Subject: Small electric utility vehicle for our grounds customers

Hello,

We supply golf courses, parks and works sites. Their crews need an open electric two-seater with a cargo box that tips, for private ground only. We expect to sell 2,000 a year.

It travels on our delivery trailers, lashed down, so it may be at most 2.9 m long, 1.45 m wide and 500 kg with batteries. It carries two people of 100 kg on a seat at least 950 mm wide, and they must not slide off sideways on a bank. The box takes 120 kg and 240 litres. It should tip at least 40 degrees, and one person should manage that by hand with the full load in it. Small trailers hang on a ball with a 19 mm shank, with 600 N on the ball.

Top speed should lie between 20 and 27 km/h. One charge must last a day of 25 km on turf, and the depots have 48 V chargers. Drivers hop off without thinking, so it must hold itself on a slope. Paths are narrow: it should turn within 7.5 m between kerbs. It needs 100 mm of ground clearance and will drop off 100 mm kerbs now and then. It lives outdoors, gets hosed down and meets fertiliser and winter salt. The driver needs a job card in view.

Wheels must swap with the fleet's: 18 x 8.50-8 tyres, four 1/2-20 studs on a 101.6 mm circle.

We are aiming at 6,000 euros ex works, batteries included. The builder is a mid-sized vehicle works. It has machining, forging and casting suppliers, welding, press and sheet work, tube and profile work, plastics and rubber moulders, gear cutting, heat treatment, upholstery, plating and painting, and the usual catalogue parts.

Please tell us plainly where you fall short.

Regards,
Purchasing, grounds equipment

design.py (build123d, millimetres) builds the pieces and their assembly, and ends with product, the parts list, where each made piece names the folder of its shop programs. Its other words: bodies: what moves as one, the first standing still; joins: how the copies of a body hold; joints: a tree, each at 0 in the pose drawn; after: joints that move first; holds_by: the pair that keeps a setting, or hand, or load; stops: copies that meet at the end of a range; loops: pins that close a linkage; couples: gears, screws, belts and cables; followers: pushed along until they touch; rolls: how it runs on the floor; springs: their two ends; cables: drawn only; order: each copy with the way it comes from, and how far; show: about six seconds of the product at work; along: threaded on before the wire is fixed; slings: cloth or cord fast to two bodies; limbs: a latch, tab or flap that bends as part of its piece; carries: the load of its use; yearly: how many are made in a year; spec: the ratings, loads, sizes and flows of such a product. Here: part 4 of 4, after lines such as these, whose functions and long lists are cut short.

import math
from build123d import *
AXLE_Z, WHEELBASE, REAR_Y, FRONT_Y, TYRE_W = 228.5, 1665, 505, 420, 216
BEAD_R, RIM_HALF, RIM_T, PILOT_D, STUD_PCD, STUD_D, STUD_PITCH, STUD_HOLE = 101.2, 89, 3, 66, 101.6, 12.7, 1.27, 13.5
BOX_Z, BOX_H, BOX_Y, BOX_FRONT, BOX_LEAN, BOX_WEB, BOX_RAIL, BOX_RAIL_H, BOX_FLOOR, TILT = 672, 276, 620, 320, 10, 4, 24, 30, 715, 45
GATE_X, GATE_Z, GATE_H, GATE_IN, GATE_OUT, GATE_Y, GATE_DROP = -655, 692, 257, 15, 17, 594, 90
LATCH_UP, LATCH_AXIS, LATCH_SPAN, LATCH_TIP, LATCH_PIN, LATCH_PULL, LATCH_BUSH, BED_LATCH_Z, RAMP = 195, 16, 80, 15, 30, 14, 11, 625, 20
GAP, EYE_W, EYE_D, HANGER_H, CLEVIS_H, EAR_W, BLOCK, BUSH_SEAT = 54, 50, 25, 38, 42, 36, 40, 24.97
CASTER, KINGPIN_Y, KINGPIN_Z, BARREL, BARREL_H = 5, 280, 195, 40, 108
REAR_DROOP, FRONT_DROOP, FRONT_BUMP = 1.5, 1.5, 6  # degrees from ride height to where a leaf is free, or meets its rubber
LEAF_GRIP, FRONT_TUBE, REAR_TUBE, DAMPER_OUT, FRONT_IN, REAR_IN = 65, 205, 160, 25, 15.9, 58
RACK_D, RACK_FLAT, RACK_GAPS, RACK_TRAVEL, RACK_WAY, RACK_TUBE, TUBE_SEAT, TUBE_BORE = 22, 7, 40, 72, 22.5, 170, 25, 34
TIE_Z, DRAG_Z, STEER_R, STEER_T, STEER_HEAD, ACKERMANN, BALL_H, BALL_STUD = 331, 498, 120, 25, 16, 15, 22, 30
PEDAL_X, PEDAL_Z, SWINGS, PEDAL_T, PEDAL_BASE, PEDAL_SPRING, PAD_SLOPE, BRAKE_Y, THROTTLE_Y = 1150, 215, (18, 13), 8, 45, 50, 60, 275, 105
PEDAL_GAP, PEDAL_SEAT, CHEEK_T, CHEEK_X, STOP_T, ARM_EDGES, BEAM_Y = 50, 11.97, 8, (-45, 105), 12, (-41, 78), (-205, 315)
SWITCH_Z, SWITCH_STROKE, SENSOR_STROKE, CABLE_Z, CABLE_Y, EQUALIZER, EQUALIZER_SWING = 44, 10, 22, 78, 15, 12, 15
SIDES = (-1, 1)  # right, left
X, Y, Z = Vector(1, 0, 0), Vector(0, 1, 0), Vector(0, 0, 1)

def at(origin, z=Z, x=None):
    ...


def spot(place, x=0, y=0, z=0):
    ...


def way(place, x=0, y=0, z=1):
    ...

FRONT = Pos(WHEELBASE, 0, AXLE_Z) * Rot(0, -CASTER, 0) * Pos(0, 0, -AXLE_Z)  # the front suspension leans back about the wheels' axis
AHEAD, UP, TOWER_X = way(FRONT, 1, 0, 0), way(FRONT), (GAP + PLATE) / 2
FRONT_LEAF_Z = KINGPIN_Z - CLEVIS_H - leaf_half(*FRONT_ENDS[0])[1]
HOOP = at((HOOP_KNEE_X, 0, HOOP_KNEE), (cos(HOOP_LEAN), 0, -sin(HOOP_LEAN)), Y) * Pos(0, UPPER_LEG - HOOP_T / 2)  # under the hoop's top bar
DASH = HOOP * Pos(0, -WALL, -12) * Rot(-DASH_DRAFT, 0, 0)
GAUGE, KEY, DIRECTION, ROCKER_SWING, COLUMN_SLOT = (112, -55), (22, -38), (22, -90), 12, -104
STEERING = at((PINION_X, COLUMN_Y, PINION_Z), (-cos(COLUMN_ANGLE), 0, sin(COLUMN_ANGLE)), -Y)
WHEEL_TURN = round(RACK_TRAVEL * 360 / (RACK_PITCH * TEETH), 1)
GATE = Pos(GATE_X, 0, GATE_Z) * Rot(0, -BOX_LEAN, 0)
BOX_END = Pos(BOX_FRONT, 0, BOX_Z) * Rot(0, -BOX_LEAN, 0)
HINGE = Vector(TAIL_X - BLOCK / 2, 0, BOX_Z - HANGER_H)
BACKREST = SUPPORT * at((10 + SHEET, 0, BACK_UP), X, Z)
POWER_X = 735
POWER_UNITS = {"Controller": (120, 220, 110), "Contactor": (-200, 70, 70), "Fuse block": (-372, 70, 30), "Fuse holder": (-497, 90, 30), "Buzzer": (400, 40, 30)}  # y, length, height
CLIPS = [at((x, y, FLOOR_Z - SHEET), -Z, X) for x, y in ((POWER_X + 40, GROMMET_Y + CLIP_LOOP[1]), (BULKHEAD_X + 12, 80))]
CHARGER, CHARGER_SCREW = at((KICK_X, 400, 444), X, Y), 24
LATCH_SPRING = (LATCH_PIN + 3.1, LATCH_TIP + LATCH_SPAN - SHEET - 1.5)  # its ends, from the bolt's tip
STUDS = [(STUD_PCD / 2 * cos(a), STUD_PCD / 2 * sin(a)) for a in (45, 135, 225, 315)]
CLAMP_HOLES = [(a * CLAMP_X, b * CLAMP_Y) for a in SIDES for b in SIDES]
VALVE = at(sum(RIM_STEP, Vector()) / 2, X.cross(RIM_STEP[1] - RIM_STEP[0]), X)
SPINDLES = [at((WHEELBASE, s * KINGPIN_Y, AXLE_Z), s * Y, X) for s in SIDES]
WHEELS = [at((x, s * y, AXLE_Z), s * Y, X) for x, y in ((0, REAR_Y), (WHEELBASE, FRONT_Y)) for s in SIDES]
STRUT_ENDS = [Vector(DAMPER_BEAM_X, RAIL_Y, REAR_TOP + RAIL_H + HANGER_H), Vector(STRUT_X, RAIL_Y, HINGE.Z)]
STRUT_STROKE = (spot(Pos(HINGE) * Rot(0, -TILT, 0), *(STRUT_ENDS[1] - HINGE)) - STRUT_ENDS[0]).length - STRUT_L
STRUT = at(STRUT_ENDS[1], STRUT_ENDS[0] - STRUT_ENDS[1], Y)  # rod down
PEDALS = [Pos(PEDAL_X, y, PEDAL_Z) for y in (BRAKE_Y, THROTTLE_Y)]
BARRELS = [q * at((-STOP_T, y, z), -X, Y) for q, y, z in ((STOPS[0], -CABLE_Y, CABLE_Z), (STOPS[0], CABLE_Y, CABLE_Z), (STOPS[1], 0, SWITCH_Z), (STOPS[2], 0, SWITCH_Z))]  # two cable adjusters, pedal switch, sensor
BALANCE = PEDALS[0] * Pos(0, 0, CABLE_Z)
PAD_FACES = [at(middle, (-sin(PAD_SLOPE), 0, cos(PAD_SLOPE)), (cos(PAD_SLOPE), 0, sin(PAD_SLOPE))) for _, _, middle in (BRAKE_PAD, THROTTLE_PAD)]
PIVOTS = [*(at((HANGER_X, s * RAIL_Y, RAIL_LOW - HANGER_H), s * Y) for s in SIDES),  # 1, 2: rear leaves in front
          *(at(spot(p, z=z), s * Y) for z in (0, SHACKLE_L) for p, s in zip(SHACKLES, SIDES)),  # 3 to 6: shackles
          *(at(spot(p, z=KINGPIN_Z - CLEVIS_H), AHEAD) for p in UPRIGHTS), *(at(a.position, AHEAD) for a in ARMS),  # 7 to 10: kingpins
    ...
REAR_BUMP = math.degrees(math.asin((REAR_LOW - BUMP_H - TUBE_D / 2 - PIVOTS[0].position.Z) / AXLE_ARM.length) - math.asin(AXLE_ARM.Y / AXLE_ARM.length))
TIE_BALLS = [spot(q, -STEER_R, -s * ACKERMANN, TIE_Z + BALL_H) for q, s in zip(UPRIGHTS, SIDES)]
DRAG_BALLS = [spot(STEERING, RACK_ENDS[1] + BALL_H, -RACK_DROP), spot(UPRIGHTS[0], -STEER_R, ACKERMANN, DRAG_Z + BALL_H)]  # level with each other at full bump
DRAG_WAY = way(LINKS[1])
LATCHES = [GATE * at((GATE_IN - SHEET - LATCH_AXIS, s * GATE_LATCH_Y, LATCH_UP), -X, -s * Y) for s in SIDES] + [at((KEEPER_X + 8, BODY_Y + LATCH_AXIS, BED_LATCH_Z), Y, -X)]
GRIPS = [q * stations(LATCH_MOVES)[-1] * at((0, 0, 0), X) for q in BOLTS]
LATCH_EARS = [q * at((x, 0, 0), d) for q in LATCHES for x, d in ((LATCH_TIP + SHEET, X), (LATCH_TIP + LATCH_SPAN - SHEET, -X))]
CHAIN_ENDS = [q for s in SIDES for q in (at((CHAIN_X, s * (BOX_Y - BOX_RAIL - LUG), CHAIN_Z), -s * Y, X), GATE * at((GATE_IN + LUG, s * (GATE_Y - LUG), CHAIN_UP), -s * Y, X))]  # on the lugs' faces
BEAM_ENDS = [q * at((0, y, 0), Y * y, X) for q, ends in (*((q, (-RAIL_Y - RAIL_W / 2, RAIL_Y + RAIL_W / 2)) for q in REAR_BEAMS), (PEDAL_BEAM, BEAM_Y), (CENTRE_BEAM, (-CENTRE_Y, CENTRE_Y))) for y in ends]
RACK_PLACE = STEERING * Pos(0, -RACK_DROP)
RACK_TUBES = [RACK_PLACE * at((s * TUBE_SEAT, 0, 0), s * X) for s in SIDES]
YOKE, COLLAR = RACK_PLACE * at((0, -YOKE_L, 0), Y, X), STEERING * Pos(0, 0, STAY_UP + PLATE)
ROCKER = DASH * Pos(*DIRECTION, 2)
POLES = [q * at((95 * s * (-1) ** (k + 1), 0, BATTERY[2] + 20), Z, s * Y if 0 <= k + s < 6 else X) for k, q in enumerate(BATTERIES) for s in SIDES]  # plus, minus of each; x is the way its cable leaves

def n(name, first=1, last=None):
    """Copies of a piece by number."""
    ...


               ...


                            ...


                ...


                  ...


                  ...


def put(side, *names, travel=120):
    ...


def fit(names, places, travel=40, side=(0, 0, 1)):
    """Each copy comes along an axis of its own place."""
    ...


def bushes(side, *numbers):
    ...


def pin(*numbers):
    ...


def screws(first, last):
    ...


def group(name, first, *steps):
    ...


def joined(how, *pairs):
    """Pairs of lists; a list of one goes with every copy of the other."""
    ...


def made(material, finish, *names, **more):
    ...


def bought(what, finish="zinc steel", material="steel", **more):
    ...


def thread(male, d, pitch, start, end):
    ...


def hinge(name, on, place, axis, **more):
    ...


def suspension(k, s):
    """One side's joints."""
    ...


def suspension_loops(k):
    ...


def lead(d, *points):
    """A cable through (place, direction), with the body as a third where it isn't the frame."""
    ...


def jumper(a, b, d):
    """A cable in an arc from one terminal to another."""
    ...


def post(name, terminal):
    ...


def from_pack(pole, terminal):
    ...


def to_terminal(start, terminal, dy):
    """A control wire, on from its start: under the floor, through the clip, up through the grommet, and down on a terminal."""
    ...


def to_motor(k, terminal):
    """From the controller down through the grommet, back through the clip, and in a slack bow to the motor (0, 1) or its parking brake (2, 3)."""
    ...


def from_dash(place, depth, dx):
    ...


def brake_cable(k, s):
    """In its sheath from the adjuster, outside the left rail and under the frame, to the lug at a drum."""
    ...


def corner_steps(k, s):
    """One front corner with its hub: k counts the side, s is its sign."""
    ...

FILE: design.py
def spring_steps(k, s):
    """A rear spring and its damper go on the transaxle."""
    return [*put(-Z, n("Rear leaf", k), n("Second leaf", k)), *bushes(s * Y, k, 2 + k), *put(Z, n("U-bolt", 2 * k - 1, 2 * k)),
            *group(f"spring plate {k}", n("Spring plate", k), put(Z, n("Clevis", 2 + k), n("Centre pin", k))), *put(-Z, [f"@spring plate {k}"], n("Clamp nut", 4 * k + 1, 4 * k + 4)),
            route(n("Rear damper", k) + n("Rear damper rod", k), (Z - X) * 80), *pin(16 + k)]


def barrel_steps(k, parts, *aside):
    """An adjuster, the switch or the sensor is screwed into its plate with the lock nut on it."""
    return group(f"barrel {k}", parts, fit(n("Barrel nut", k), [BARRELS[k - 1]], 50, (0, 0, -1))) + [route([f"@barrel {k}"], way(BARRELS[k - 1], z=60), *aside)]


def route(names, *moves):
    return {"put": names, "path": list(moves)}

def latch_steps(k):
    """The bolt goes through the rear bush, its spring, its washer and the front bush, and is pinned."""
    place = [LATCHES[k - 1]] * 2
    return [*(route(n("Latch bush", j), way(LATCH_EARS[j - 1], z=5), way(place[0], z=40)) for j in (2 * k - 1, 2 * k)), *fit(n("Latch washer", k) + n("Latch spring", k), place),
            *group(f"bolt {k}", [LATCH_BOLTS[k - 1]], fit(n("Latch grip", k), [GRIPS[k - 1]], 45)), *fit([f"@bolt {k}"], place, 100, (1, 0, 0)), *fit(n("Latch pin", k), place, 25)]


TRANSAXLE = "transaxle 12.3 : 1 with 48 V 2.4 kW 3400 rpm motor, spring-applied parking brake with hand release, and two drum brakes"
STRUT_NAME, DIRECTION_SWITCH = "gas spring 300 N, 200 stroke, with safety lock tube", "snap-in rocker switch on-off-on 48 V 10 A, for a 21.1 x 36.8 cut-out"
SENSOR, PEDAL_SWITCH = "spring-return plunger potentiometer 5 kOhm, 22 stroke, M12 x 1, idle when free", "plunger switch 48 V 5 A, 10 stroke, M12 x 1, open when pressed in"
BUSH, ROD_END = "rubber bush with steel sleeve 10 x 26 x 54, for a 25 eye", "tie rod end M12{}, stud M10"
HAND, RAILS, TOWERS, STEERING_ARMS = ("right", "left"), ["Right rail-1", "Left rail-1"], ["Rear tower-1", "Front tower-1"], ["Drag arm-1", "Steering arm-1"]
LATCH_BOLTS = ["Right gate bolt-1", "Left gate bolt-1", "Latch bolt-1"]
BARREL_THREAD = [thread(True, 12, 1, 14 * Z, -STOP_T * Z)]

product = {
    "name": "Two-seat electric utility vehicle with tilting cargo box",
    "yearly": 2000,
    "pieces": {
        **made("aluminium 6063-T6", "aluminium", "Right rail", "Left rail", "Sill", "Kick panel", "Right panel", "Left panel", "Right box side", "Left box side", "Box front", "Tailgate", "Hoop", "Hip restraint",
               "Side rail", "Kick rail", "Tail rail", "Front post", "Rear post", "Dash rail", "Restraint stay", "Corner post", "Gate post", "Hold-down", "Battery rail", "Battery stop"),
        **made("aluminium 6061-T6", "aluminium", "Centre beam", "Rear beam", "Pedal beam", "Bed post", "Seat rail", "Back support", "Pivot block", "Box runner", "Box bearer", "Gear housing", "Rack tube", "Chain lug"),
        **made("aluminium 6061-T6", "black paint", "Column"),
        **made("aluminium 5052-H32", "aluminium", "Floor", "Hanger", "Hitch", "Tie tab", "Rail stiffener", "Rear tower", "Front tower", "Tower web", "Leaf pad", "Nose panel", "Gear bracket", "Column stay", "Column collar",
               "Pedal box", "Pedal cheek", "Brake stop", "Throttle stop", "Box floor", "Box brace", "Keeper", "Latch bracket"),
        **made("aluminium 5052-H32", "black paint", "Tail skirt"),
        **made("structural steel S355", "zinc steel", "Shackle", "Spring plate", "Leaf clamp", "Clevis", "Kingpin clevis", "Upper clevis", "Kingpin", "Spindle barrel", "Stub axle", "Steering arm", "Drag arm", "Arm web", "Arm eye",
               "U-bolt", "Tie rod", "Drag link", "Bearing spacer", "Gate sleeve", "Brake arm", "Throttle arm", "Brake plate", "Throttle plate", "Equalizer", "Steering hub"),
        **made("spring steel", "light grey paint", "Rear leaf", "Second leaf", "Front leaf"),  # water-hardening bar 46Si7, bent hot; shot-peened and set after the quench
        **made("steel C45", "blackened steel", "Steering shaft"),
        **made("steel C45", "chrome", "Rack"),
        **made("steel C45", "zinc steel", "Right gate bolt", "Left gate bolt", "Latch bolt"),
        **made("ductile iron", "zinc steel", "Hub"),
        **made("steel DC01", "white paint", "Outer rim", "Inner rim"),
        **made("stainless steel 304", "stainless steel", "Latch spring"),
        **made("stainless spring steel 301", "stainless steel", "Card clip", flexible=True),
        **made("spring steel", "zinc steel", "Pedal spring", "Yoke spring"),
        **made("PP", "white plastic", "Cowl"),  # the mouldings are of a UV-stabilised grade
        **made("PP", "black plastic", "Fender", "Dash", "Back cap"),
        **made("PA6-GF30", "black plastic", "Steering wheel"),
        **made("acrylic", "white plastic", "Card plate"),
        **made("acetal (POM)", "black plastic", "Column bush", "Pedal spacer", "Yoke"),
        **made("PVC", "black plastic", "Seat cleat"),
        **made("rubber EPDM", "black rubber", "Rub strip", "Sill bumper", "Bumper", "Brake pad", "Throttle pad"),
        **made("rubber EPDM", "#9a9a9a plastic", "Floor mat"),
        **made("plywood", "plywood", "Seat board", "Back board"),
        **made("foam", "grey foam", "Seat foam", "Back foam"),
        **made("leather", "white plastic", "Seat cover", "Back cover"),
        # The bearings are sealed and greased for life (2RS)
        **{name: {"bought": size} for name, size in {
            "Gate screw": "ISO7380 M8x45", "Latch washer": "ISO7089 M8", "Latch pin": "ISO2338 3x24", "Equalizer pin": "ISO2338 5x28", "Centre pin": "ISO2338 8x32", "Bed bumper": "FOOT 22x17", "Bump nut": "ISO7040 M6",
            "Clamp bolt": "ISO4017 M10x40", "Clamp nut": "ISO10511 M10", "Kingpin nut": "ISO7040 M12", "Inner ring": "BEARING 6205", "Outer ring": "BEARING 6205",
            "Steering washer": "ISO7089 M16", "Spindle nut": "ISO10511 M16", "Housing screw": "ISO4017 M8x25", "Column screw": "ISO4026 M6x16", "Steering nut": "ISO10511 M16x1.5",
            "Thrust washer": "NYLON M12", "Pinion washer": "ISO7089 M10", "Pinion nut": "ISO10511 M10x1", "Collar washer": "ISO7089 M8", "Collar bolt": "ISO4017 M8x35", "Collar nut": "ISO7040 M8",
            "Pinch screw": "ISO4762 M6x40", "Pinch nut": "ISO7040 M6", "Cable nut": "ISO7040 M6", "Barrel nut": "ISO4035 M12x1",
            "Rack washer": "ISO7089 M12", "Rack screw": "ISO4017 M12x16", "Ball nut": "ISO10511 M10", "Jam nut": "ISO4035 M12", "Battery rod": "ROD M8x320", "Battery nut": "ISO7040 M8",
            "Key nut": "ISO4035 M16x1", "Hoop screw": "TAPPING 4.8x19", "Panel screw": "TAPPING 4.8x13", "Bumper screw": "TAPPING 4.8x19", "Back screw": "TAPPING 4.8x38"}.items()},
        "Pivot bolt": bought("hexagon flange bolt DIN 6921 M10 x 80, 8.8", threads=[thread(True, 10, 1.5, -54 * Z, -80 * Z)]),
        "Pivot nut": bought("flange lock nut DIN 6927 M10", threads=[thread(False, 10, 1.5, 0 * Z, 11.4 * Z)]),
        "Pivot bush": bought(BUSH, "black rubber", "rubber"), "Bush sleeve": bought(BUSH),
        "Hinge bush": bought("nylon bush 10.3 x 25 x 53", "black plastic", "PA6"),
        **{f"{name} bush": bought(size, "bronze", "bronze") for name, size in (("Kingpin", "flanged bronze bush 20 x 25 x 28"), ("Lower", "flanged bronze bush 12 x 16 x 13"), ("Upper", "bronze bush 20 x 24 x 20"), ("Rack", "bronze bush 22 x 28 x 25"))},
        "Pedal bush": bought("PTFE-lined bronze bush ISO 3547, 10 x 12 x 8", "bronze", "bronze"),
        "Grease nipple": bought("grease nipple DIN 71412 M6 x 1", threads=[thread(True, 6, 1, 0 * Z, -5.5 * Z)]),
        "Rack wiper": bought("rod wiper 22 x 28 x 4.5", "black rubber", "rubber NBR"), "Tube plug": bought("end plug for a 28 bore", "black plastic", "HDPE"),
        "Yoke plug": bought("hexagon socket screw plug M22 x 1.5", threads=[thread(True, 22, 1.5, 0 * Z, 12 * Z)]),
        "Latch bush": bought("flanged nylon bush 8 x 11 x 4.5", "black plastic", "PA6"), "Latch grip": bought("rubber grip for an 8 rod", "black rubber", "rubber"),
        **{f"{name} cap": bought(f"ribbed end plug for {size} tube", "light grey plastic", "HDPE") for name, size in (("Post", "30 x 30"), ("Beam", "50 x 70"), ("Stay", "20 x 20"))},
        **{f"{side} chain": bought("welded chain 4 mm, 17 links", "blackened steel") for side in ("Right", "Left")},
        "Strut tube": bought(STRUT_NAME, "black paint", grams=350), "Strut rod": bought(STRUT_NAME, "chrome", grams=200),
        **{f"{end} damper{part}": bought(f"{end.lower()} hydraulic damper with {buffer}, 250 between eyes", finish, grams=400)
           for end, buffer in (("Front", "polyurethane buffer 28 x 10, 90 Shore A"), ("Rear", "bump rubber")) for part, finish in (("", "black paint"), (" rod", "chrome"))},
        "Chain screw": bought("shoulder screw 8 x 5, M6, 12.9", threads=[thread(True, 6, 1, 0 * Z, -11 * Z)]),
        "Bump stop": bought("conical rubber buffer 30 x 50 with a steel stud M6", "black rubber", "rubber", threads=[thread(True, 6, 1, 0 * Z, 16 * Z)]),
        "Spindle washer": bought("hardened washer 17 x 30 x 6"),
        "Hub cap": bought("snap-in dust cap 52", "black plastic", "PP"),
        "Stud": bought("knurled wheel stud 1/2-20 UNF", threads=[thread(True, STUD_D, STUD_PITCH, 0 * Z, 22 * Z)]),
        "Wheel nut": bought("flanged wheel lock nut 1/2-20 UNF", threads=[thread(False, STUD_D, STUD_PITCH, 0 * Z, 14 * Z)]),
        "Tyre": bought("tubeless tyre 18 x 8.50-8, 4 ply", "black rubber", "rubber", grams=4500),
        "Valve": bought("snap-in tyre valve TR412", "black rubber", "rubber"),
        "Transaxle": bought(TRANSAXLE, "dark grey paint", grams=42000),
        "Axle shafts": bought(TRANSAXLE, "black paint", grams=12000, threads=[thread(True, STUD_D, STUD_PITCH, *(spot(at((0, 0, 0), s * Y, X), x, y, REAR_Y - RIM_T + z) for z in (0, 22))) for s in SIDES for x, y in STUDS]),
        "Rack ball": bought("axial ball joint M12", threads=[thread(True, 12, 1.75, BALL_H * Z, (BALL_H + 15) * Z)]),
        "Rack socket": bought("axial ball joint M12", threads=[thread(False, 12, 1.75, -50 * Z, -26 * Z)]),
        **{name: bought(ROD_END.format(hand), threads=[thread(True, 10, 1.5, BALL_H * Z, (BALL_H + BALL_STUD) * Z)]) for name, hand in (("Ball stud", ""), ("Left-hand stud", " left-hand"))},
        **{name: bought(ROD_END.format(hand), threads=[thread(False, 12, 1.75, 50 * X, 26 * X)]) for name, hand in (("Ball socket", ""), ("Left-hand socket", " left-hand"))},
        "Left-hand nut": bought("thin nut M12 left-hand", threads=[thread(False, 12, 1.75, 0 * Z, 6 * Z)]),  # turning the tie rod sets the toe
        "Terminal boot": bought("battery terminal boot", "black rubber", "rubber"),
        "Battery": bought("deep-cycle lead battery GC8, 8 V 170 Ah", "dark grey plastic", "PP", grams=29000),
        **{f"{name} liner": bought("self-adhesive EPDM foam tape 25 x 6, squeezed to 4", "black rubber", "foam") for name in ("Rail", "Stop")},
        "Controller": bought("sealed motor controller 48 V 275 A with contactor driver, throttle fault and high-pedal lockout", "aluminium", "aluminium", grams=2200),
        "Contactor": bought("main contactor 48 V 200 A with precharge resistor and coil diode", "black plastic", "PA6", grams=500),
        "Fuse holder": bought("fuse holder with fuse 250 A", "black plastic", "PA6", grams=150),
        "Fuse block": bought("fuse block with two blade fuses, 10 A and 30 A, 58 V", "black plastic", "PA6", grams=80),
        "Charging socket": bought("charging socket 48 V 30 A with interlock pin", "black plastic", "PA6"),
        "Buzzer": bought("reversing buzzer 48 V", "black plastic", "ABS", grams=50),
        "Cable clip": bought("cable clip 26", "black plastic", "PA6"),
        "Throttle sensor": bought(SENSOR, "chrome", "brass", threads=BARREL_THREAD), "Sensor plunger": bought(SENSOR),
        "Pedal switch": bought(PEDAL_SWITCH, "chrome", "brass", threads=BARREL_THREAD), "Switch plunger": bought(PEDAL_SWITCH),
        "Direction switch": bought(DIRECTION_SWITCH, "black plastic", "PA6"), "Rocker": bought(DIRECTION_SWITCH, "black plastic", "PA6"),
        "Cable adjuster": bought("brake cable adjuster with nylon bush, M12 x 1", threads=BARREL_THREAD),
        "Cable end": bought("swaged stud M6 of a sheathed brake cable", threads=[thread(True, 6, 1, 8 * Z, 22 * Z)]),
        "Gauge": bought("snap-in battery gauge and hour meter 48 V", "white plastic", "ABS", grams=120),
        "Key switch": bought("key switch 48 V 5 A", "chrome", "zinc", threads=[thread(True, 16, 1, 0 * Z, 20 * Z)]), "Key": bought("key switch 48 V 5 A", "chrome", "brass"),
        "Grommet": bought("cable grommet 40", "black rubber", "rubber")},
    "bodies": {
        "frame": [],
        "box": [f"{name}-1" for name in ("Right box side", "Left box side", "Box front", "Box floor", "Keeper", "Right chain", "Left chain", "Chain screw", "Chain lug")] + n("Chain screw", 3) + n("Chain lug", 3) + n("Hanger", 6, 8)
        + [c for name in ("Corner post", "Box runner", "Box bearer", "Box brace", "Gate post") for c in two(name)] + pivot_set(13, 14) + pivot_set(24, 24),
        "tailgate": n("Tailgate") + two("Gate sleeve") + two("Gate screw") + two("Latch bracket") + two("Latch spring") + n("Latch bush", 1, 4) + [f"Chain {part}-{k}" for part in ("screw", "lug") for k in (2, 4)],
        "right latch": latch_set(1), "left latch": latch_set(2), "bed latch": latch_set(3),
        "strut tube": n("Strut tube"), "strut rod": n("Strut rod"),
        "steering": [f"{name}-1" for name in ("Steering shaft", "Thrust washer", "Pinion washer", "Pinion nut", "Steering wheel", "Steering hub", "Steering washer", "Steering nut", "Card plate", "Card clip")] + n("Panel screw", 28, 29),
        "rack": [f"Rack{name}-1" for name in ("", " washer", " screw", " ball")],
        "drag link": n("Drag link") + n("Rack socket") + n("Ball socket", 2) + two("Jam nut"),
        "tie rod": n("Tie rod") + n("Ball socket") + n("Jam nut", 3) + n("Left-hand socket") + n("Left-hand nut"),
        **{f"{HAND[k - 1]} spindle": [f"{name}-{k}" for name in ("Spindle barrel", "Grease nipple", "Stub axle", "Bearing spacer", "Spindle washer", "Spindle nut")] + [STEERING_ARMS[k - 1]]
           + n("Kingpin bush", 2 * k - 1, 2 * k) + n("Inner ring", 2 * k - 1, 2 * k) + balls for k, balls in ((1, two("Ball stud") + two("Ball nut")), (2, n("Left-hand stud") + n("Ball nut", 3)))},
        **{f"{HAND[k - 1]} wheel": wheel_set(k + 2) + n("Hub", k) + n("Hub cap", k) + n("Outer ring", 2 * k - 1, 2 * k) + n("Stud", 4 * k - 3, 4 * k) for k in (1, 2)},
        "rear wheels": n("Axle shafts") + wheel_set(1) + wheel_set(2),
        "rear axle": n("Transaxle") + two("Rear leaf") + two("Second leaf") + two("Pivot bush") + n("U-bolt", 1, 4) + two("Spring plate") + two("Centre pin") + n("Clevis", 3, 4) + n("Clamp nut", 5, 12) + pivot_set(17, 18),
        **{f"{hand} {name}": copies for k, hand in enumerate(HAND, 1) for name, copies in {
            "rear leaf": n("Pivot bush", 2 + k), "shackle": n("Shackle", 2 * k - 1, 2 * k) + sleeved(2 + k) + sleeved(4 + k),
            "kingpin": n("Kingpin", k) + n("Kingpin nut", k) + n("Kingpin clevis", k) + n("Upper clevis", k) + sleeved(6 + k) + sleeved(8 + k),
            "arm": n("Arm web", k) + n("Arm eye", 2 * k - 1, 2 * k) + n("Clevis", k) + n("Pivot bush", 8 + k) + n("Pivot bush", 10 + k) + pivot_set(14 + k, 14 + k),
            **{f"{end} damper{part}": n(f"{end.title()} damper{part}", k) for end in ("front", "rear") for part in ("", " rod")}}.items()},
        "brake": ["Brake arm-1", "Brake plate-1", "Brake pad-1", "Pedal bush-1", "Equalizer pin-1"], "equalizer": n("Equalizer") + two("Cable end") + two("Cable nut"),

        "throttle": ["Throttle arm-1", "Throttle plate-1", "Throttle pad-1", "Pedal bush-2"], "plunger": n("Sensor plunger"), "pedal switch": n("Switch plunger"), "key": n("Key"), "direction": n("Rocker")},

    "joins": [
        # MIG welds in the frame and in the box
        *joined("weld", *((n(name), RAILS) for name in ("Centre beam", "Pedal beam", "Leaf pad", "Nose panel", "Floor")), (n("Rear beam"), RAILS + two("Bed post") + two("Tie tab") + two("Pivot block") + n("Hitch")),
                (n("Rear beam", 2), RAILS + n("Hanger", 3, 5)), (RAILS, two("Hanger")), (RAILS, n("Rail stiffener", 1, 4)), (n("Leaf pad"), n("Tie tab", 3, 4)), *(([tower], RAILS + n("Tower web", 1, 4)) for tower in TOWERS),
                (n("Gear bracket"), n("Rear tower") + n("Column stay")), (n("Dash rail"), n("Column stay")), (n("Pedal beam"), two("Pedal box") + two("Pedal cheek")),
                (n("Floor"), two("Sill") + two("Pedal box") + two("Front post") + n("Kick panel") + n("Right panel") + n("Left panel") + n("Seat rail") + two("Dash rail")),
                (n("Floor"), two("Battery rail") + two("Battery stop") + two("Pedal cheek")), (two("Pedal box"), two("Pedal cheek")),
                (n("Brake stop"), n("Pedal box") + n("Pedal cheek")), *((n("Throttle stop", k), n("Pedal box", 2) + n("Pedal cheek", 2)) for k in (1, 2)),
                (n("Kick rail"), two("Front post") + n("Kick panel")), (n("Tail rail"), two("Bed post") + two("Rear post") + n("Pivot block", 3, 4)),
                (two("Side rail"), two("Front post") + two("Rear post") + n("Right panel") + n("Left panel") + two("Hip restraint")), (n("Seat rail"), two("Side rail") + two("Back support")),
                (two("Restraint stay"), two("Hip restraint") + two("Back support")), (n("Hoop"), two("Sill") + two("Dash rail")), (n("Side rail", 2), n("Latch bracket", 3)),
                (n("Box floor"), two("Box runner") + two("Box bearer") + two("Box brace") + n("Right box side") + n("Left box side") + n("Box front")), (two("Box runner"), n("Hanger", 6, 7)), (n("Box runner", 2), n("Hanger", 8)),
                (n("Right box side") + n("Left box side"), two("Corner post") + two("Gate post") + two("Box brace")), (n("Box front"), two("Corner post")), (n("Box bearer", 2), n("Keeper")), (n("Tailgate"), two("Latch bracket")),
                (n("Chain lug", 1, 4), n("Right box side") + n("Tailgate") + n("Left box side") + n("Tailgate"))),
        # MIG welds in steel; the seam between a wheel's halves is airtight
        *joined("weld", (two("Kingpin"), two("Kingpin clevis")), (two("Spindle barrel"), two("Stub axle") + STEERING_ARMS), (n("Arm web"), two("Arm eye") + n("Clevis")),
                (n("Arm web", 2), n("Arm eye", 3, 4) + n("Clevis", 2)), (two("Spring plate"), n("Clevis", 3, 4)), (n("Outer rim", 1, 4), n("Inner rim", 1, 4)), (n("Brake arm") + n("Throttle arm"), n("Brake plate") + n("Throttle plate"))),
        # A tyre's beads are seated by its air
        *joined("press", (n("Pivot bush", 1, 12), 2 * two("Rear leaf") + two("Pivot block") + 2 * n("Front leaf") + [f"Arm eye-{k}" for k in (1, 3, 2, 4)]), (two("Hinge bush"), n("Pivot block", 3, 4)),
                (n("Post cap", 1, 4), two("Front post") + two("Rear post")), (n("Column bush"), n("Column")), (n("Terminal boot", 1, 12), [f"Battery-{k // 2 + 1}" for k in range(12)]),
                (n("Gear housing"), n("Lower bush") + n("Upper bush") + two("Rack tube")), (n("Rack tube"), n("Tube plug")), (n("Rack tube", 2), n("Rack bush") + n("Rack wiper")),
                (n("Tyre", 1, 4), n("Outer rim", 1, 4) + n("Inner rim", 1, 4)), *((n("Beam cap", 2 * k - 1, 2 * k), [beam]) for k, beam in enumerate(two("Rear beam") + n("Pedal beam") + n("Centre beam"), 1)),
                (two("Stay cap"), two("Restraint stay")), (n("Equalizer pin"), n("Brake arm")), (two("Pedal bush"), n("Brake arm") + n("Throttle arm")), (n("Centre pin", 1, 3), two("Spring plate") + n("Leaf clamp")),
                *(pair for k in (1, 2) for pair in ((n("Spindle barrel", k), n("Kingpin bush", 2 * k - 1, 2 * k)), (n("Hub", k), n("Stud", 4 * k - 3, 4 * k) + n("Outer ring", 2 * k - 1, 2 * k)))),
                (LATCH_BOLTS, n("Latch pin", 1, 3) + n("Latch grip", 1, 3)), *((n("Latch bracket", k), n("Latch bush", 2 * k - 1, 2 * k)) for k in (1, 2, 3))),
        ["Steering wheel-1", "Steering hub-1", "overmould"], ["Column collar-1", "Column-1", "clamp"],
        *joined("glue", (two("Rub strip"), n("Right panel") + n("Left panel")), (two("Sill bumper"), two("Sill")), (n("Floor mat"), n("Floor")),
                (two("Rail liner") + two("Stop liner"), two("Battery rail") + two("Battery stop")), (two("Bed bumper"), two("Side rail")),
                *((n(f"{name} board"), n(f"{name} foam")) for name in ("Seat", "Back")), *((n(f"{name} cover"), n(f"{name} foam")) for name in ("Seat", "Back")), *((n(f"{name} pad"), n(f"{name} plate")) for name in ("Brake", "Throttle"))),
        # Machine screws in tapped holes are set in locking compound
        *joined("glue", (two("Gate screw"), n("Tailgate")), (n("Chain screw", 1, 4), n("Chain lug", 1, 4)), (n("Housing screw", 1, 4) + n("Column screw") + n("Yoke plug"), n("Gear housing")), (n("Rack screw") + n("Rack ball"), n("Rack"))),
        *joined("snap", (n("Valve", 1, 4), n("Outer rim", 1, 4)), (n("Grommet"), n("Floor")), (n("Gauge") + n("Direction switch"), n("Dash")), (two("Hub cap"), two("Hub"))),
        *joined("rests", (n("Seat board"), n("Seat rail") + n("Kick rail")))],  # the seat lifts off, for the batteries and fuses
    "joints": [
        hinge("rear axle", "frame", PIVOTS[0].position, Y, range=[-REAR_DROOP, REAR_BUMP], holds_by="load"),  # its leaves carry it, and let it roll too
        *suspension(1, -1), *suspension(2, 1),
        hinge("rear wheels", "rear axle", WHEELS[0].position, Y),  # a differential lets the two turn apart
        {"name": "steer", "type": "hinge", "on": "frame", "moves": "steering", "at": STEERING.position, "axis": way(STEERING), "range": [-WHEEL_TURN, WHEEL_TURN], "holds_by": "hand",
         "after": {"right front leaf": 0, "left front leaf": 0}},
        {"name": "rack", "type": "slide", "on": "frame", "moves": "rack", "at": RACK_PLACE.position, "axis": -Y, "range": [-RACK_TRAVEL, RACK_TRAVEL]},
        {"name": "drag link", "type": "ball", "on": "rack", "moves": "drag link", "at": DRAG_BALLS[0], "axis": DRAG_WAY},
        *(hinge(f"{hand} spindle", f"{hand} kingpin", q.position, UP) for hand, q in zip(HAND, SPINDLES)),
        {"name": "tie rod", "type": "ball", "on": "right spindle", "moves": "tie rod", "at": TIE_BALLS[0], "axis": Y},
        *(hinge(f"{hand} wheel", f"{hand} spindle", q.position, Y) for hand, q in zip(HAND, WHEELS[2:])),
        *(hinge(name, "frame", q.position, Y, range=[0, swing]) for name, q, swing in zip(("brake", "throttle"), PEDALS, SWINGS)),
        hinge("equalizer", "brake", BALANCE.position, Z, range=[-EQUALIZER_SWING, EQUALIZER_SWING], holds_by="load"),
        hinge("direction", "frame", ROCKER.position, Y, range=[-ROCKER_SWING, ROCKER_SWING]),
        hinge("key", "frame", spot(DASH, *KEY), way(DASH), range=[0, 45]),
        *({"name": name, "type": "slide", "on": "frame", "moves": name, "at": q.position, "axis": X, "range": [0, stroke]} for name, q, stroke in (("pedal switch", BARRELS[2], SWITCH_STROKE), ("plunger", BARRELS[3], SENSOR_STROKE))),
        {"name": "tilt", "type": "hinge", "on": "frame", "moves": "box", "at": HINGE, "axis": -Y, "range": [0, TILT], "after": {"bed latch": LATCH_PULL}, "holds_by": ["Strut rod-1", "Strut tube-1"]},
        hinge("strut tube", "box", STRUT_ENDS[1], Y),
        {"name": "strut", "type": "slide", "on": "strut tube", "moves": "strut rod", "at": spot(STRUT, z=60), "axis": way(STRUT), "range": [0, STRUT_STROKE]},
        hinge("tailgate", "box", GATE.position, -Y, range=[0, GATE_DROP], after={"right latch": LATCH_PULL, "left latch": LATCH_PULL}, holds_by="hand"),
        *({"name": name, "type": "slide", "on": on, "moves": name, "at": spot(q, LATCH_TIP), "axis": way(q, 1, 0, 0), "range": [0, LATCH_PULL]}
          for name, on, q in zip(("right latch", "left latch", "bed latch"), ("tailgate", "tailgate", "frame"), LATCHES))],
    "loops": [{"between": ["drag link", "right spindle"], "at": DRAG_BALLS[1], "type": "ball"}, {"between": ["tie rod", "left spindle"], "at": TIE_BALLS[1], "type": "ball"},
              {"between": ["strut rod", "frame"], "at": STRUT_ENDS[0], "axis": Y}, *suspension_loops(1), *suspension_loops(2)],
    "couples": [{"follows": "rack", "drive": "steer", "ratio": RACK_TRAVEL / WHEEL_TURN, "between": ["Rack-1", "Steering shaft-1"]}],
    # The front leaf bends all along each half
    "limbs": [{"name": f"{hand} front leaf", "of": "Front leaf-1", "box": sorted([(s * LEAF_GRIP, -s * EYE_W, -s * 120), (s * (KINGPIN_Y + 40), s * EYE_W, s * 120)]), "at": spot(FRONT, 0, s * LEAF_GRIP, FRONT_LEAF_Z), "axis": s * AHEAD,
               "range": [-FRONT_DROOP, FRONT_BUMP], "holds_by": "load", "with": n("Pivot bush", 6 + k)} for k, hand, s in zip((1, 2), HAND, SIDES)],
    "followers": [{"joint": "plunger", "between": ["Sensor plunger-1", "Throttle arm-1"], "toward": -1}, {"joint": "pedal switch", "between": ["Switch plunger-1", "Throttle arm-1"], "toward": 1}],
    "stops": [{"joint": "rack", "at": RACK_TRAVEL, "between": ["Rack washer-1", "Gear housing-1"]}, {"joint": "rack", "at": -RACK_TRAVEL, "between": ["Rack ball-1", "Rack tube-2"]},
              *({"joint": name.lower(), "at": end, "between": [f"{name} arm-1", stop]} for k, name in ((1, "Brake"), (2, "Throttle")) for end, stop in ((0, f"{name} stop-1"), (SWINGS[k - 1], f"Pedal box-{k}"))),
              *({"joint": "equalizer", "at": s * EQUALIZER_SWING, "between": ["Equalizer-1", "Brake arm-1"]} for s in SIDES),
              {"joint": "tilt", "at": 0, "between": ["Box bearer-2", "Bed bumper-1"]}, {"joint": "tilt", "at": TILT, "between": ["Strut rod-1", "Strut tube-1"]},
              {"joint": "rear axle", "at": REAR_BUMP, "between": ["Transaxle-1", "Bump stop-1"]},
              *({"joint": f"{hand} front leaf", "at": FRONT_BUMP, "between": [f"Front damper rod-{k}", f"Front damper-{k}"]} for k, hand in enumerate(HAND, 1)),
              {"joint": "tailgate", "at": 0, "between": ["Tailgate-1", "Box floor-1"]},
              *({"joint": name, "at": end, "between": [f"Latch pin-{k}", f"Latch bracket-{k}"]} for k, name in enumerate(("right latch", "left latch", "bed latch"), 1) for end in (0, LATCH_PULL))],
    "slings": [[f"{side} chain-1", "box", "tailgate"] for side in ("Right", "Left")],
    "springs": [*({"copy": f"Pedal spring-{k}", "from": ["frame", spot(q, 50, 0, -PEDAL_BASE)], "to": [name, spot(q, 50, 0, PEDAL_SPRING - PEDAL_BASE)]} for k, name, q in zip((1, 2), ("brake", "throttle"), PEDALS)),
                *({"copy": f"Latch spring-{k}", "from": [name, spot(q, LATCH_SPRING[0])], "to": [on, spot(q, LATCH_SPRING[1])]}
                  for k, name, on, q in zip((1, 2, 3), ("right latch", "left latch", "bed latch"), ("tailgate", "tailgate", "frame"), LATCHES))],
    "rolls": {"along": X, "wheels": [["rear wheels", "Tyre-1"], ["right wheel", "Tyre-3"], ["left wheel", "Tyre-4"]], "driven_by": "rear wheels"},
    "cables": [
        # Traction circuit: batteries in series, fuse, contactor, controller, motor and back
        *(lead(10, (a.position, Y), (b.position, Y)) for a, b in zip(POLES[1::2], POLES[2::2])), from_pack(POLES[0], post("Fuse holder", "in")), from_pack(POLES[-1], post("Controller", "B-")),
        jumper(post("Fuse holder", "out"), post("Contactor", "in"), 10), jumper(post("Contactor", "out"), post("Controller", "B+"), 10),
        *(to_motor(k, terminal) for k, terminal in enumerate(("M1", "M2", "brake", "B-"))),
        # Charging circuit: the socket, through the 30 A fuse, across the batteries; its third pin bars driving while the plug is in
        *(jumper(post("Fuse holder", "out"), post("Fuse block", k), 4) for k in ("10 A in", "30 A in")),
        *(lead(4, (spot(CHARGER, dy, 0, -40), -X), ((POWER_X - dy, 250, 520), -Y), (post(*end), -Z)) for dy, end in ((-6, ("Fuse block", "30 A")), (0, ("Controller", "charging")), (6, ("Controller", "B-")))),
        # Control circuit: the 10 A fuse and the key switch feed the controller, the gauge and the direction switch
        *(to_terminal(from_dash(KEY, 28, dx), post(*end), dx) for dx, end in ((-3, ("Fuse block", "10 A")), (3, ("Controller", "key")))),
        *(to_terminal(from_dash(GAUGE, 20, dx), post("Controller", k), dx) for dx, k in ((-9, "key"), (9, "B-"))),
        *(to_terminal(from_dash(DIRECTION, 30, dx), post("Controller", k), dx) for dx, k in ((-6, "forward"), (0, "key"), (6, "reverse"))),
        *(jumper(post("Controller", k), post("Buzzer", j), 2.5) for k, j in (("reverse", "+"), ("B-", "-"))),
        # The contactor's coil lies between the pedal switch and the controller's driver: key, pedal and controller can each open it
        *(to_terminal([(spot(BARRELS[2], dy, 0, 35), -X)], post(*end), dy) for dy, end in ((-6, ("Controller", "key")), (6, ("Contactor", "coil+")))),
        *(jumper(post("Contactor", k), post("Controller", j), 2.5) for k, j in (("coil+", "pedal"), ("coil-", "coil"))),
        *(to_terminal([(spot(BARRELS[3], dy, 0, 55), X), ((1300, 40 + dy, 280), -X)], post("Controller", k), dy) for dy, k in ((-6, "pot"), (6, "wiper"))),
        *(brake_cable(k, s) for k, s in enumerate(SIDES))],
    "order": [
        {"put": n("Centre beam")}, *put(Z, RAILS), *put(-Y, n("Rail stiffener", 1, 2)), *put(Y, n("Rail stiffener", 3, 4)), *put(-X, n("Rear beam"), n("Hitch")), *put(X, n("Nose panel")), *put(Z, n("Rear beam", 2), n("Hanger", 5), two("Bed post"), travel=320),
        *put(UP, TOWERS[:1], n("Tower web", 1, 4), TOWERS[1:], travel=340), *put(X, n("Hanger", 3, 4)), *put(-Z, two("Hanger"), two("Pivot block"), n("Leaf pad")), *put(-X, two("Tie tab")), *put(AHEAD, n("Tie tab", 3, 4)), *put(Z, n("Floor"), travel=400),
        *put(-Y, n("Sill")), *put(Y, n("Sill", 2)), *put(-Z, two("Pedal box"), two("Pedal cheek"), n("Brake stop"), two("Throttle stop"), n("Pedal beam")),
        *put(Z, two("Battery rail"), two("Battery stop"), two("Front post"), n("Kick panel"), n("Right panel"), n("Left panel"), n("Kick rail"), n("Tail rail"), two("Rear post"), two("Side rail"), n("Seat rail"), two("Back support"), two("Hip restraint"), two("Restraint stay"), travel=350),
        *put(-X, n("Pivot block", 3, 4)), *put(Z, n("Hoop"), travel=550), *put(-X, two("Dash rail")), *put(UP, n("Gear bracket"), travel=200), *put(Y, n("Column stay"), travel=200), *put(Y, n("Latch bracket", 3)),
        *fit(n("Beam cap", 1, 8), BEAM_ENDS),
        *group("front leaf", n("Front leaf"), bushes(AHEAD, 7, 8)), *put(-UP, ["@front leaf"], n("Leaf clamp"), n("Centre pin", 3), n("Clamp bolt", 1, 4)),
        *(route([nut], UP * 20, Y * 6 * y) for nut, (_, y) in zip(n("Clamp nut", 1, 4), CLAMP_HOLES)),
        *corner_steps(1, -1), *corner_steps(2, 1), *put(-Z, two("Bump stop"), travel=20), *(route([nut], Z * 12, s * Y * 40) for nut, s in zip(two("Bump nut"), SIDES)),
        *group("rear axle", n("Transaxle") + n("Axle shafts"), spring_steps(1, -1), spring_steps(2, 1)), *put(-Z, ["@rear axle"], travel=500), *pin(1, 2, 21, 22),
        *(step for k, s in zip((1, 2), SIDES) for step in bushes(s * Y, 4 + k) + put(-Y, n("Shackle", 2 * k - 1)) + put(Y, n("Shackle", 2 * k)) + pin(2 + k, 4 + k)),
        *group("tie rod", n("Tie rod"), put(-Y, n("Jam nut", 3)), put(Y, n("Left-hand nut")), [route(n("Ball socket") + n("Ball stud"), Y * -30), route(n("Left-hand socket") + n("Left-hand stud"), Y * 30)]),
        route(["@tie rod"], UP * (BALL_STUD + 2), X * -60, Y * -1000), *put(-UP, n("Ball nut"), n("Ball nut", 3), travel=20),
        route(n("Ball socket", 2) + n("Ball stud", 2), UP * 120), *put(-UP, n("Ball nut", 2), travel=20),
        *group("drag link", n("Drag link"), put(DRAG_WAY, n("Jam nut", 2)), put(-DRAG_WAY, n("Jam nut")), [route(n("Rack ball") + n("Rack socket"), DRAG_WAY * -30)]), *put(-DRAG_WAY, ["@drag link"], travel=30),
        *group("steering gear", n("Gear housing"), fit(n("Lower bush") + n("Upper bush"), [STEERING] * 2, 100), fit(two("Rack tube"), RACK_TUBES), put(-Y, n("Rack bush"), n("Rack wiper")),
               group("rack", n("Rack"), put(Y, n("Rack washer"), n("Rack screw"))), put(Y, ["@rack"], n("Tube plug"), travel=480), fit(n("Yoke") + n("Yoke spring") + n("Yoke plug"), [YOKE] * 3, 60, (0, 0, -1))),
        *put(Y, ["@steering gear"], travel=400), *fit(n("Housing screw", 1, 4), [STEERING] * 4, 30, (0, 1, 0)),
        *put(Y, n("Column collar")), *fit(two("Collar washer") + two("Collar bolt"), [STEERING] * 4, 40), *fit(two("Collar nut"), [STEERING] * 2, 20, (0, 0, -1)), *put(Y, n("Pinch screw"), travel=45), *put(-Y, n("Pinch nut"), travel=20),
        *put(Z, n("Floor mat"), n("Grommet")), *screws(26, 27), *put(-X, two("Pedal spring"), travel=120),
        *(step for name, face, bush in zip(("Brake", "Throttle"), PAD_FACES, two("Pedal bush"))
          for step in group(name, n(f"{name} arm"), fit(n(f"{name} plate") + n(f"{name} pad"), [face] * 2), put(Y, [bush], travel=20)) + put(Z, [f"@{name}"], travel=160)),
        *(route([spacer], X * -65, Z * -150) for spacer in n("Pedal spacer", 1, 4)), *pin(25, 26), *put(Y, n("Equalizer"), travel=60), *put(Z, n("Equalizer pin"), travel=45),
        *put(-X, two("Cable end"), travel=80), *put(X, two("Cable nut"), travel=170), *barrel_steps(1, n("Cable adjuster"), Y * 30), *barrel_steps(2, n("Cable adjuster", 2)),
        *barrel_steps(3, n("Pedal switch") + n("Switch plunger")), *barrel_steps(4, n("Throttle sensor") + n("Sensor plunger"), X * 25, Y * -40),
        *put(Z, *map(n, POWER_UNITS), travel=360), *screws(16, 25), *fit(n("Charging socket") + two("Cable clip"), [CHARGER, *CLIPS], 50), *screws(30, 33),
        *put(Z, two("Rail liner"), two("Stop liner"), n("Battery", 1, 6), n("Hold-down", 1, 3), n("Battery rod", 1, 3), n("Battery nut", 4, 6), n("Terminal boot", 1, 12), travel=360), *put(-Z, n("Battery nut", 1, 3)),
        *group("dash", n("Dash"), fit(n("Gauge"), [DASH], 40, (0, 0, -1)), [route(pair, way(DASH, z=-40)) for pair in (n("Direction switch") + n("Rocker"), n("Key switch") + n("Key"))], fit(n("Key nut"), [DASH])),
        *fit(["@dash"], [HOOP], 130, (0, 0, -1)), *fit(n("Column") + n("Column bush"), [STEERING] * 2, 400), *put(Y, n("Column screw")), *fit(n("Steering shaft"), [STEERING], 900),
        *fit(n("Thrust washer") + n("Pinion washer") + n("Pinion nut"), [STEERING] * 3, 20, (0, 0, -1)), *group("steering wheel", n("Steering hub"), fit(n("Steering wheel"), [STEERING])),

        *fit(["@steering wheel"] + n("Steering washer") + n("Steering nut") + n("Card plate") + n("Card clip"), [STEERING] * 5, 70), *screws(28, 29),
        *fit(n("Cowl"), [HOOP], 500), *screws(8, 9), *fit(two("Hoop screw"), [HOOP] * 2, 22, (0, -1, 0)), *put(X, n("Bumper"), two("Bumper screw")),
        *put(-Z, two("Fender"), travel=20), *screws(1, 4), *put(-X, n("Tail skirt"), travel=260), *screws(5, 7), *put(Z, n("Post cap", 1, 4), two("Bed bumper")),

        *(step for k, s in zip((1, 2), SIDES) for step in put(s * Y, n("Rub strip", k), n("Sill bumper", k), n("Hinge bush", k), n("Stay cap", k), travel=60)),
        *(step for k, q in enumerate(WHEELS, 1) for step in group(f"wheel {k}", n("Inner rim", k), fit(n("Outer rim", k), [q]), fit(n("Valve", k), [q * VALVE], 35, (0, 0, -1)), fit(n("Tyre", k), [q], 220))
           + fit([f"@wheel {k}", *n("Wheel nut", 4 * k - 3, 4 * k)], [q] * 5, 220)),
        *group("backrest", n("Back board"), put(way(BACKREST), n("Back foam"), n("Back cover")), put(-way(BACKREST), n("Back cap"))), *fit(["@backrest"], [BACKREST]), *fit(n("Back screw", 1, 4), [BACKREST] * 4, 40, (0, 0, -1)),
        *group("seat", n("Seat board"), put(Z, n("Seat foam"), n("Seat cover")), put(-Z, two("Seat cleat")), screws(10, 15)), *put(Z, ["@seat"]),
        *group("tailgate", n("Tailgate"), fit(two("Latch bracket"), LATCHES), put(X, n("Chain lug", 2), n("Chain lug", 4))),
        *group("box", n("Box floor"), put(-Z, two("Box runner"), two("Box bearer"), n("Hanger", 6, 8)), put(X, n("Box front")),
               *(put(s * Y, n("Gate post", k), [f"{HAND[k - 1].title()} box side-1"]) + put(X, n("Corner post", k)) + put(Z - s * Y, n("Box brace", k), n("Chain lug", 2 * k - 1)) for k, s in zip((1, 2), SIDES)), put(-Z, n("Keeper")),
               put(-X, ["@tailgate"]), latch_steps(1), latch_steps(2),
               *(put(s * Y, n("Gate sleeve", k), n("Gate screw", k)) + put(-s * Y, [f"{HAND[k - 1].title()} chain-1"]) for k, s in zip((1, 2), SIDES)), fit(n("Chain screw", 1, 4), CHAIN_ENDS),
               [route(n("Strut tube") + n("Strut rod"), Z * -120)], pin(24)),
        *fit(["@box"], [BOX_END], 400), *pin(13, 14), *put(Y, n("Pivot bolt", 23), travel=82), route(n("Pivot nut", 23), Y * -17, X * -60, Z * -500), *latch_steps(3)],
    "show": [{"move": {"key": 45, "direction": ROCKER_SWING}, "seconds": 0.3}, {"move": {"throttle": SWINGS[1], "rear wheels": 240}, "seconds": 1.1},
             {"move": {"throttle": 0, "brake": SWINGS[0], "steer": 400, "right front leaf": 4, "left front leaf": 4}, "seconds": 1.2},
             {"move": {"steer": 0, "brake": 0, "right front leaf": 0, "left front leaf": 0, "right latch": LATCH_PULL, "left latch": LATCH_PULL, "bed latch": LATCH_PULL}, "seconds": 0.8}, {"move": {"tailgate": 80}, "seconds": 0.8},
             {"move": {"tilt": TILT}, "seconds": 1.4}, {"move": {"tilt": 0, "tailgate": 0}, "seconds": 1.2}, {"move": {"right latch": 0, "left latch": 0, "bed latch": 0}, "seconds": 0.3}],
    "carries": [{"on": n("Seat cover"), "newtons": 2200}, {"on": n("Box floor"), "newtons": 1335}],
    "spec": {"volts": 48, "watts": 2400, "size": [2600, 1240, None], "grams": 420000, "mates": [["Hub-1", f"PCD {STUD_PCD}"]], "loads": [{"on": "Hitch-1", "newtons": 667, "way": -Z}]},
}
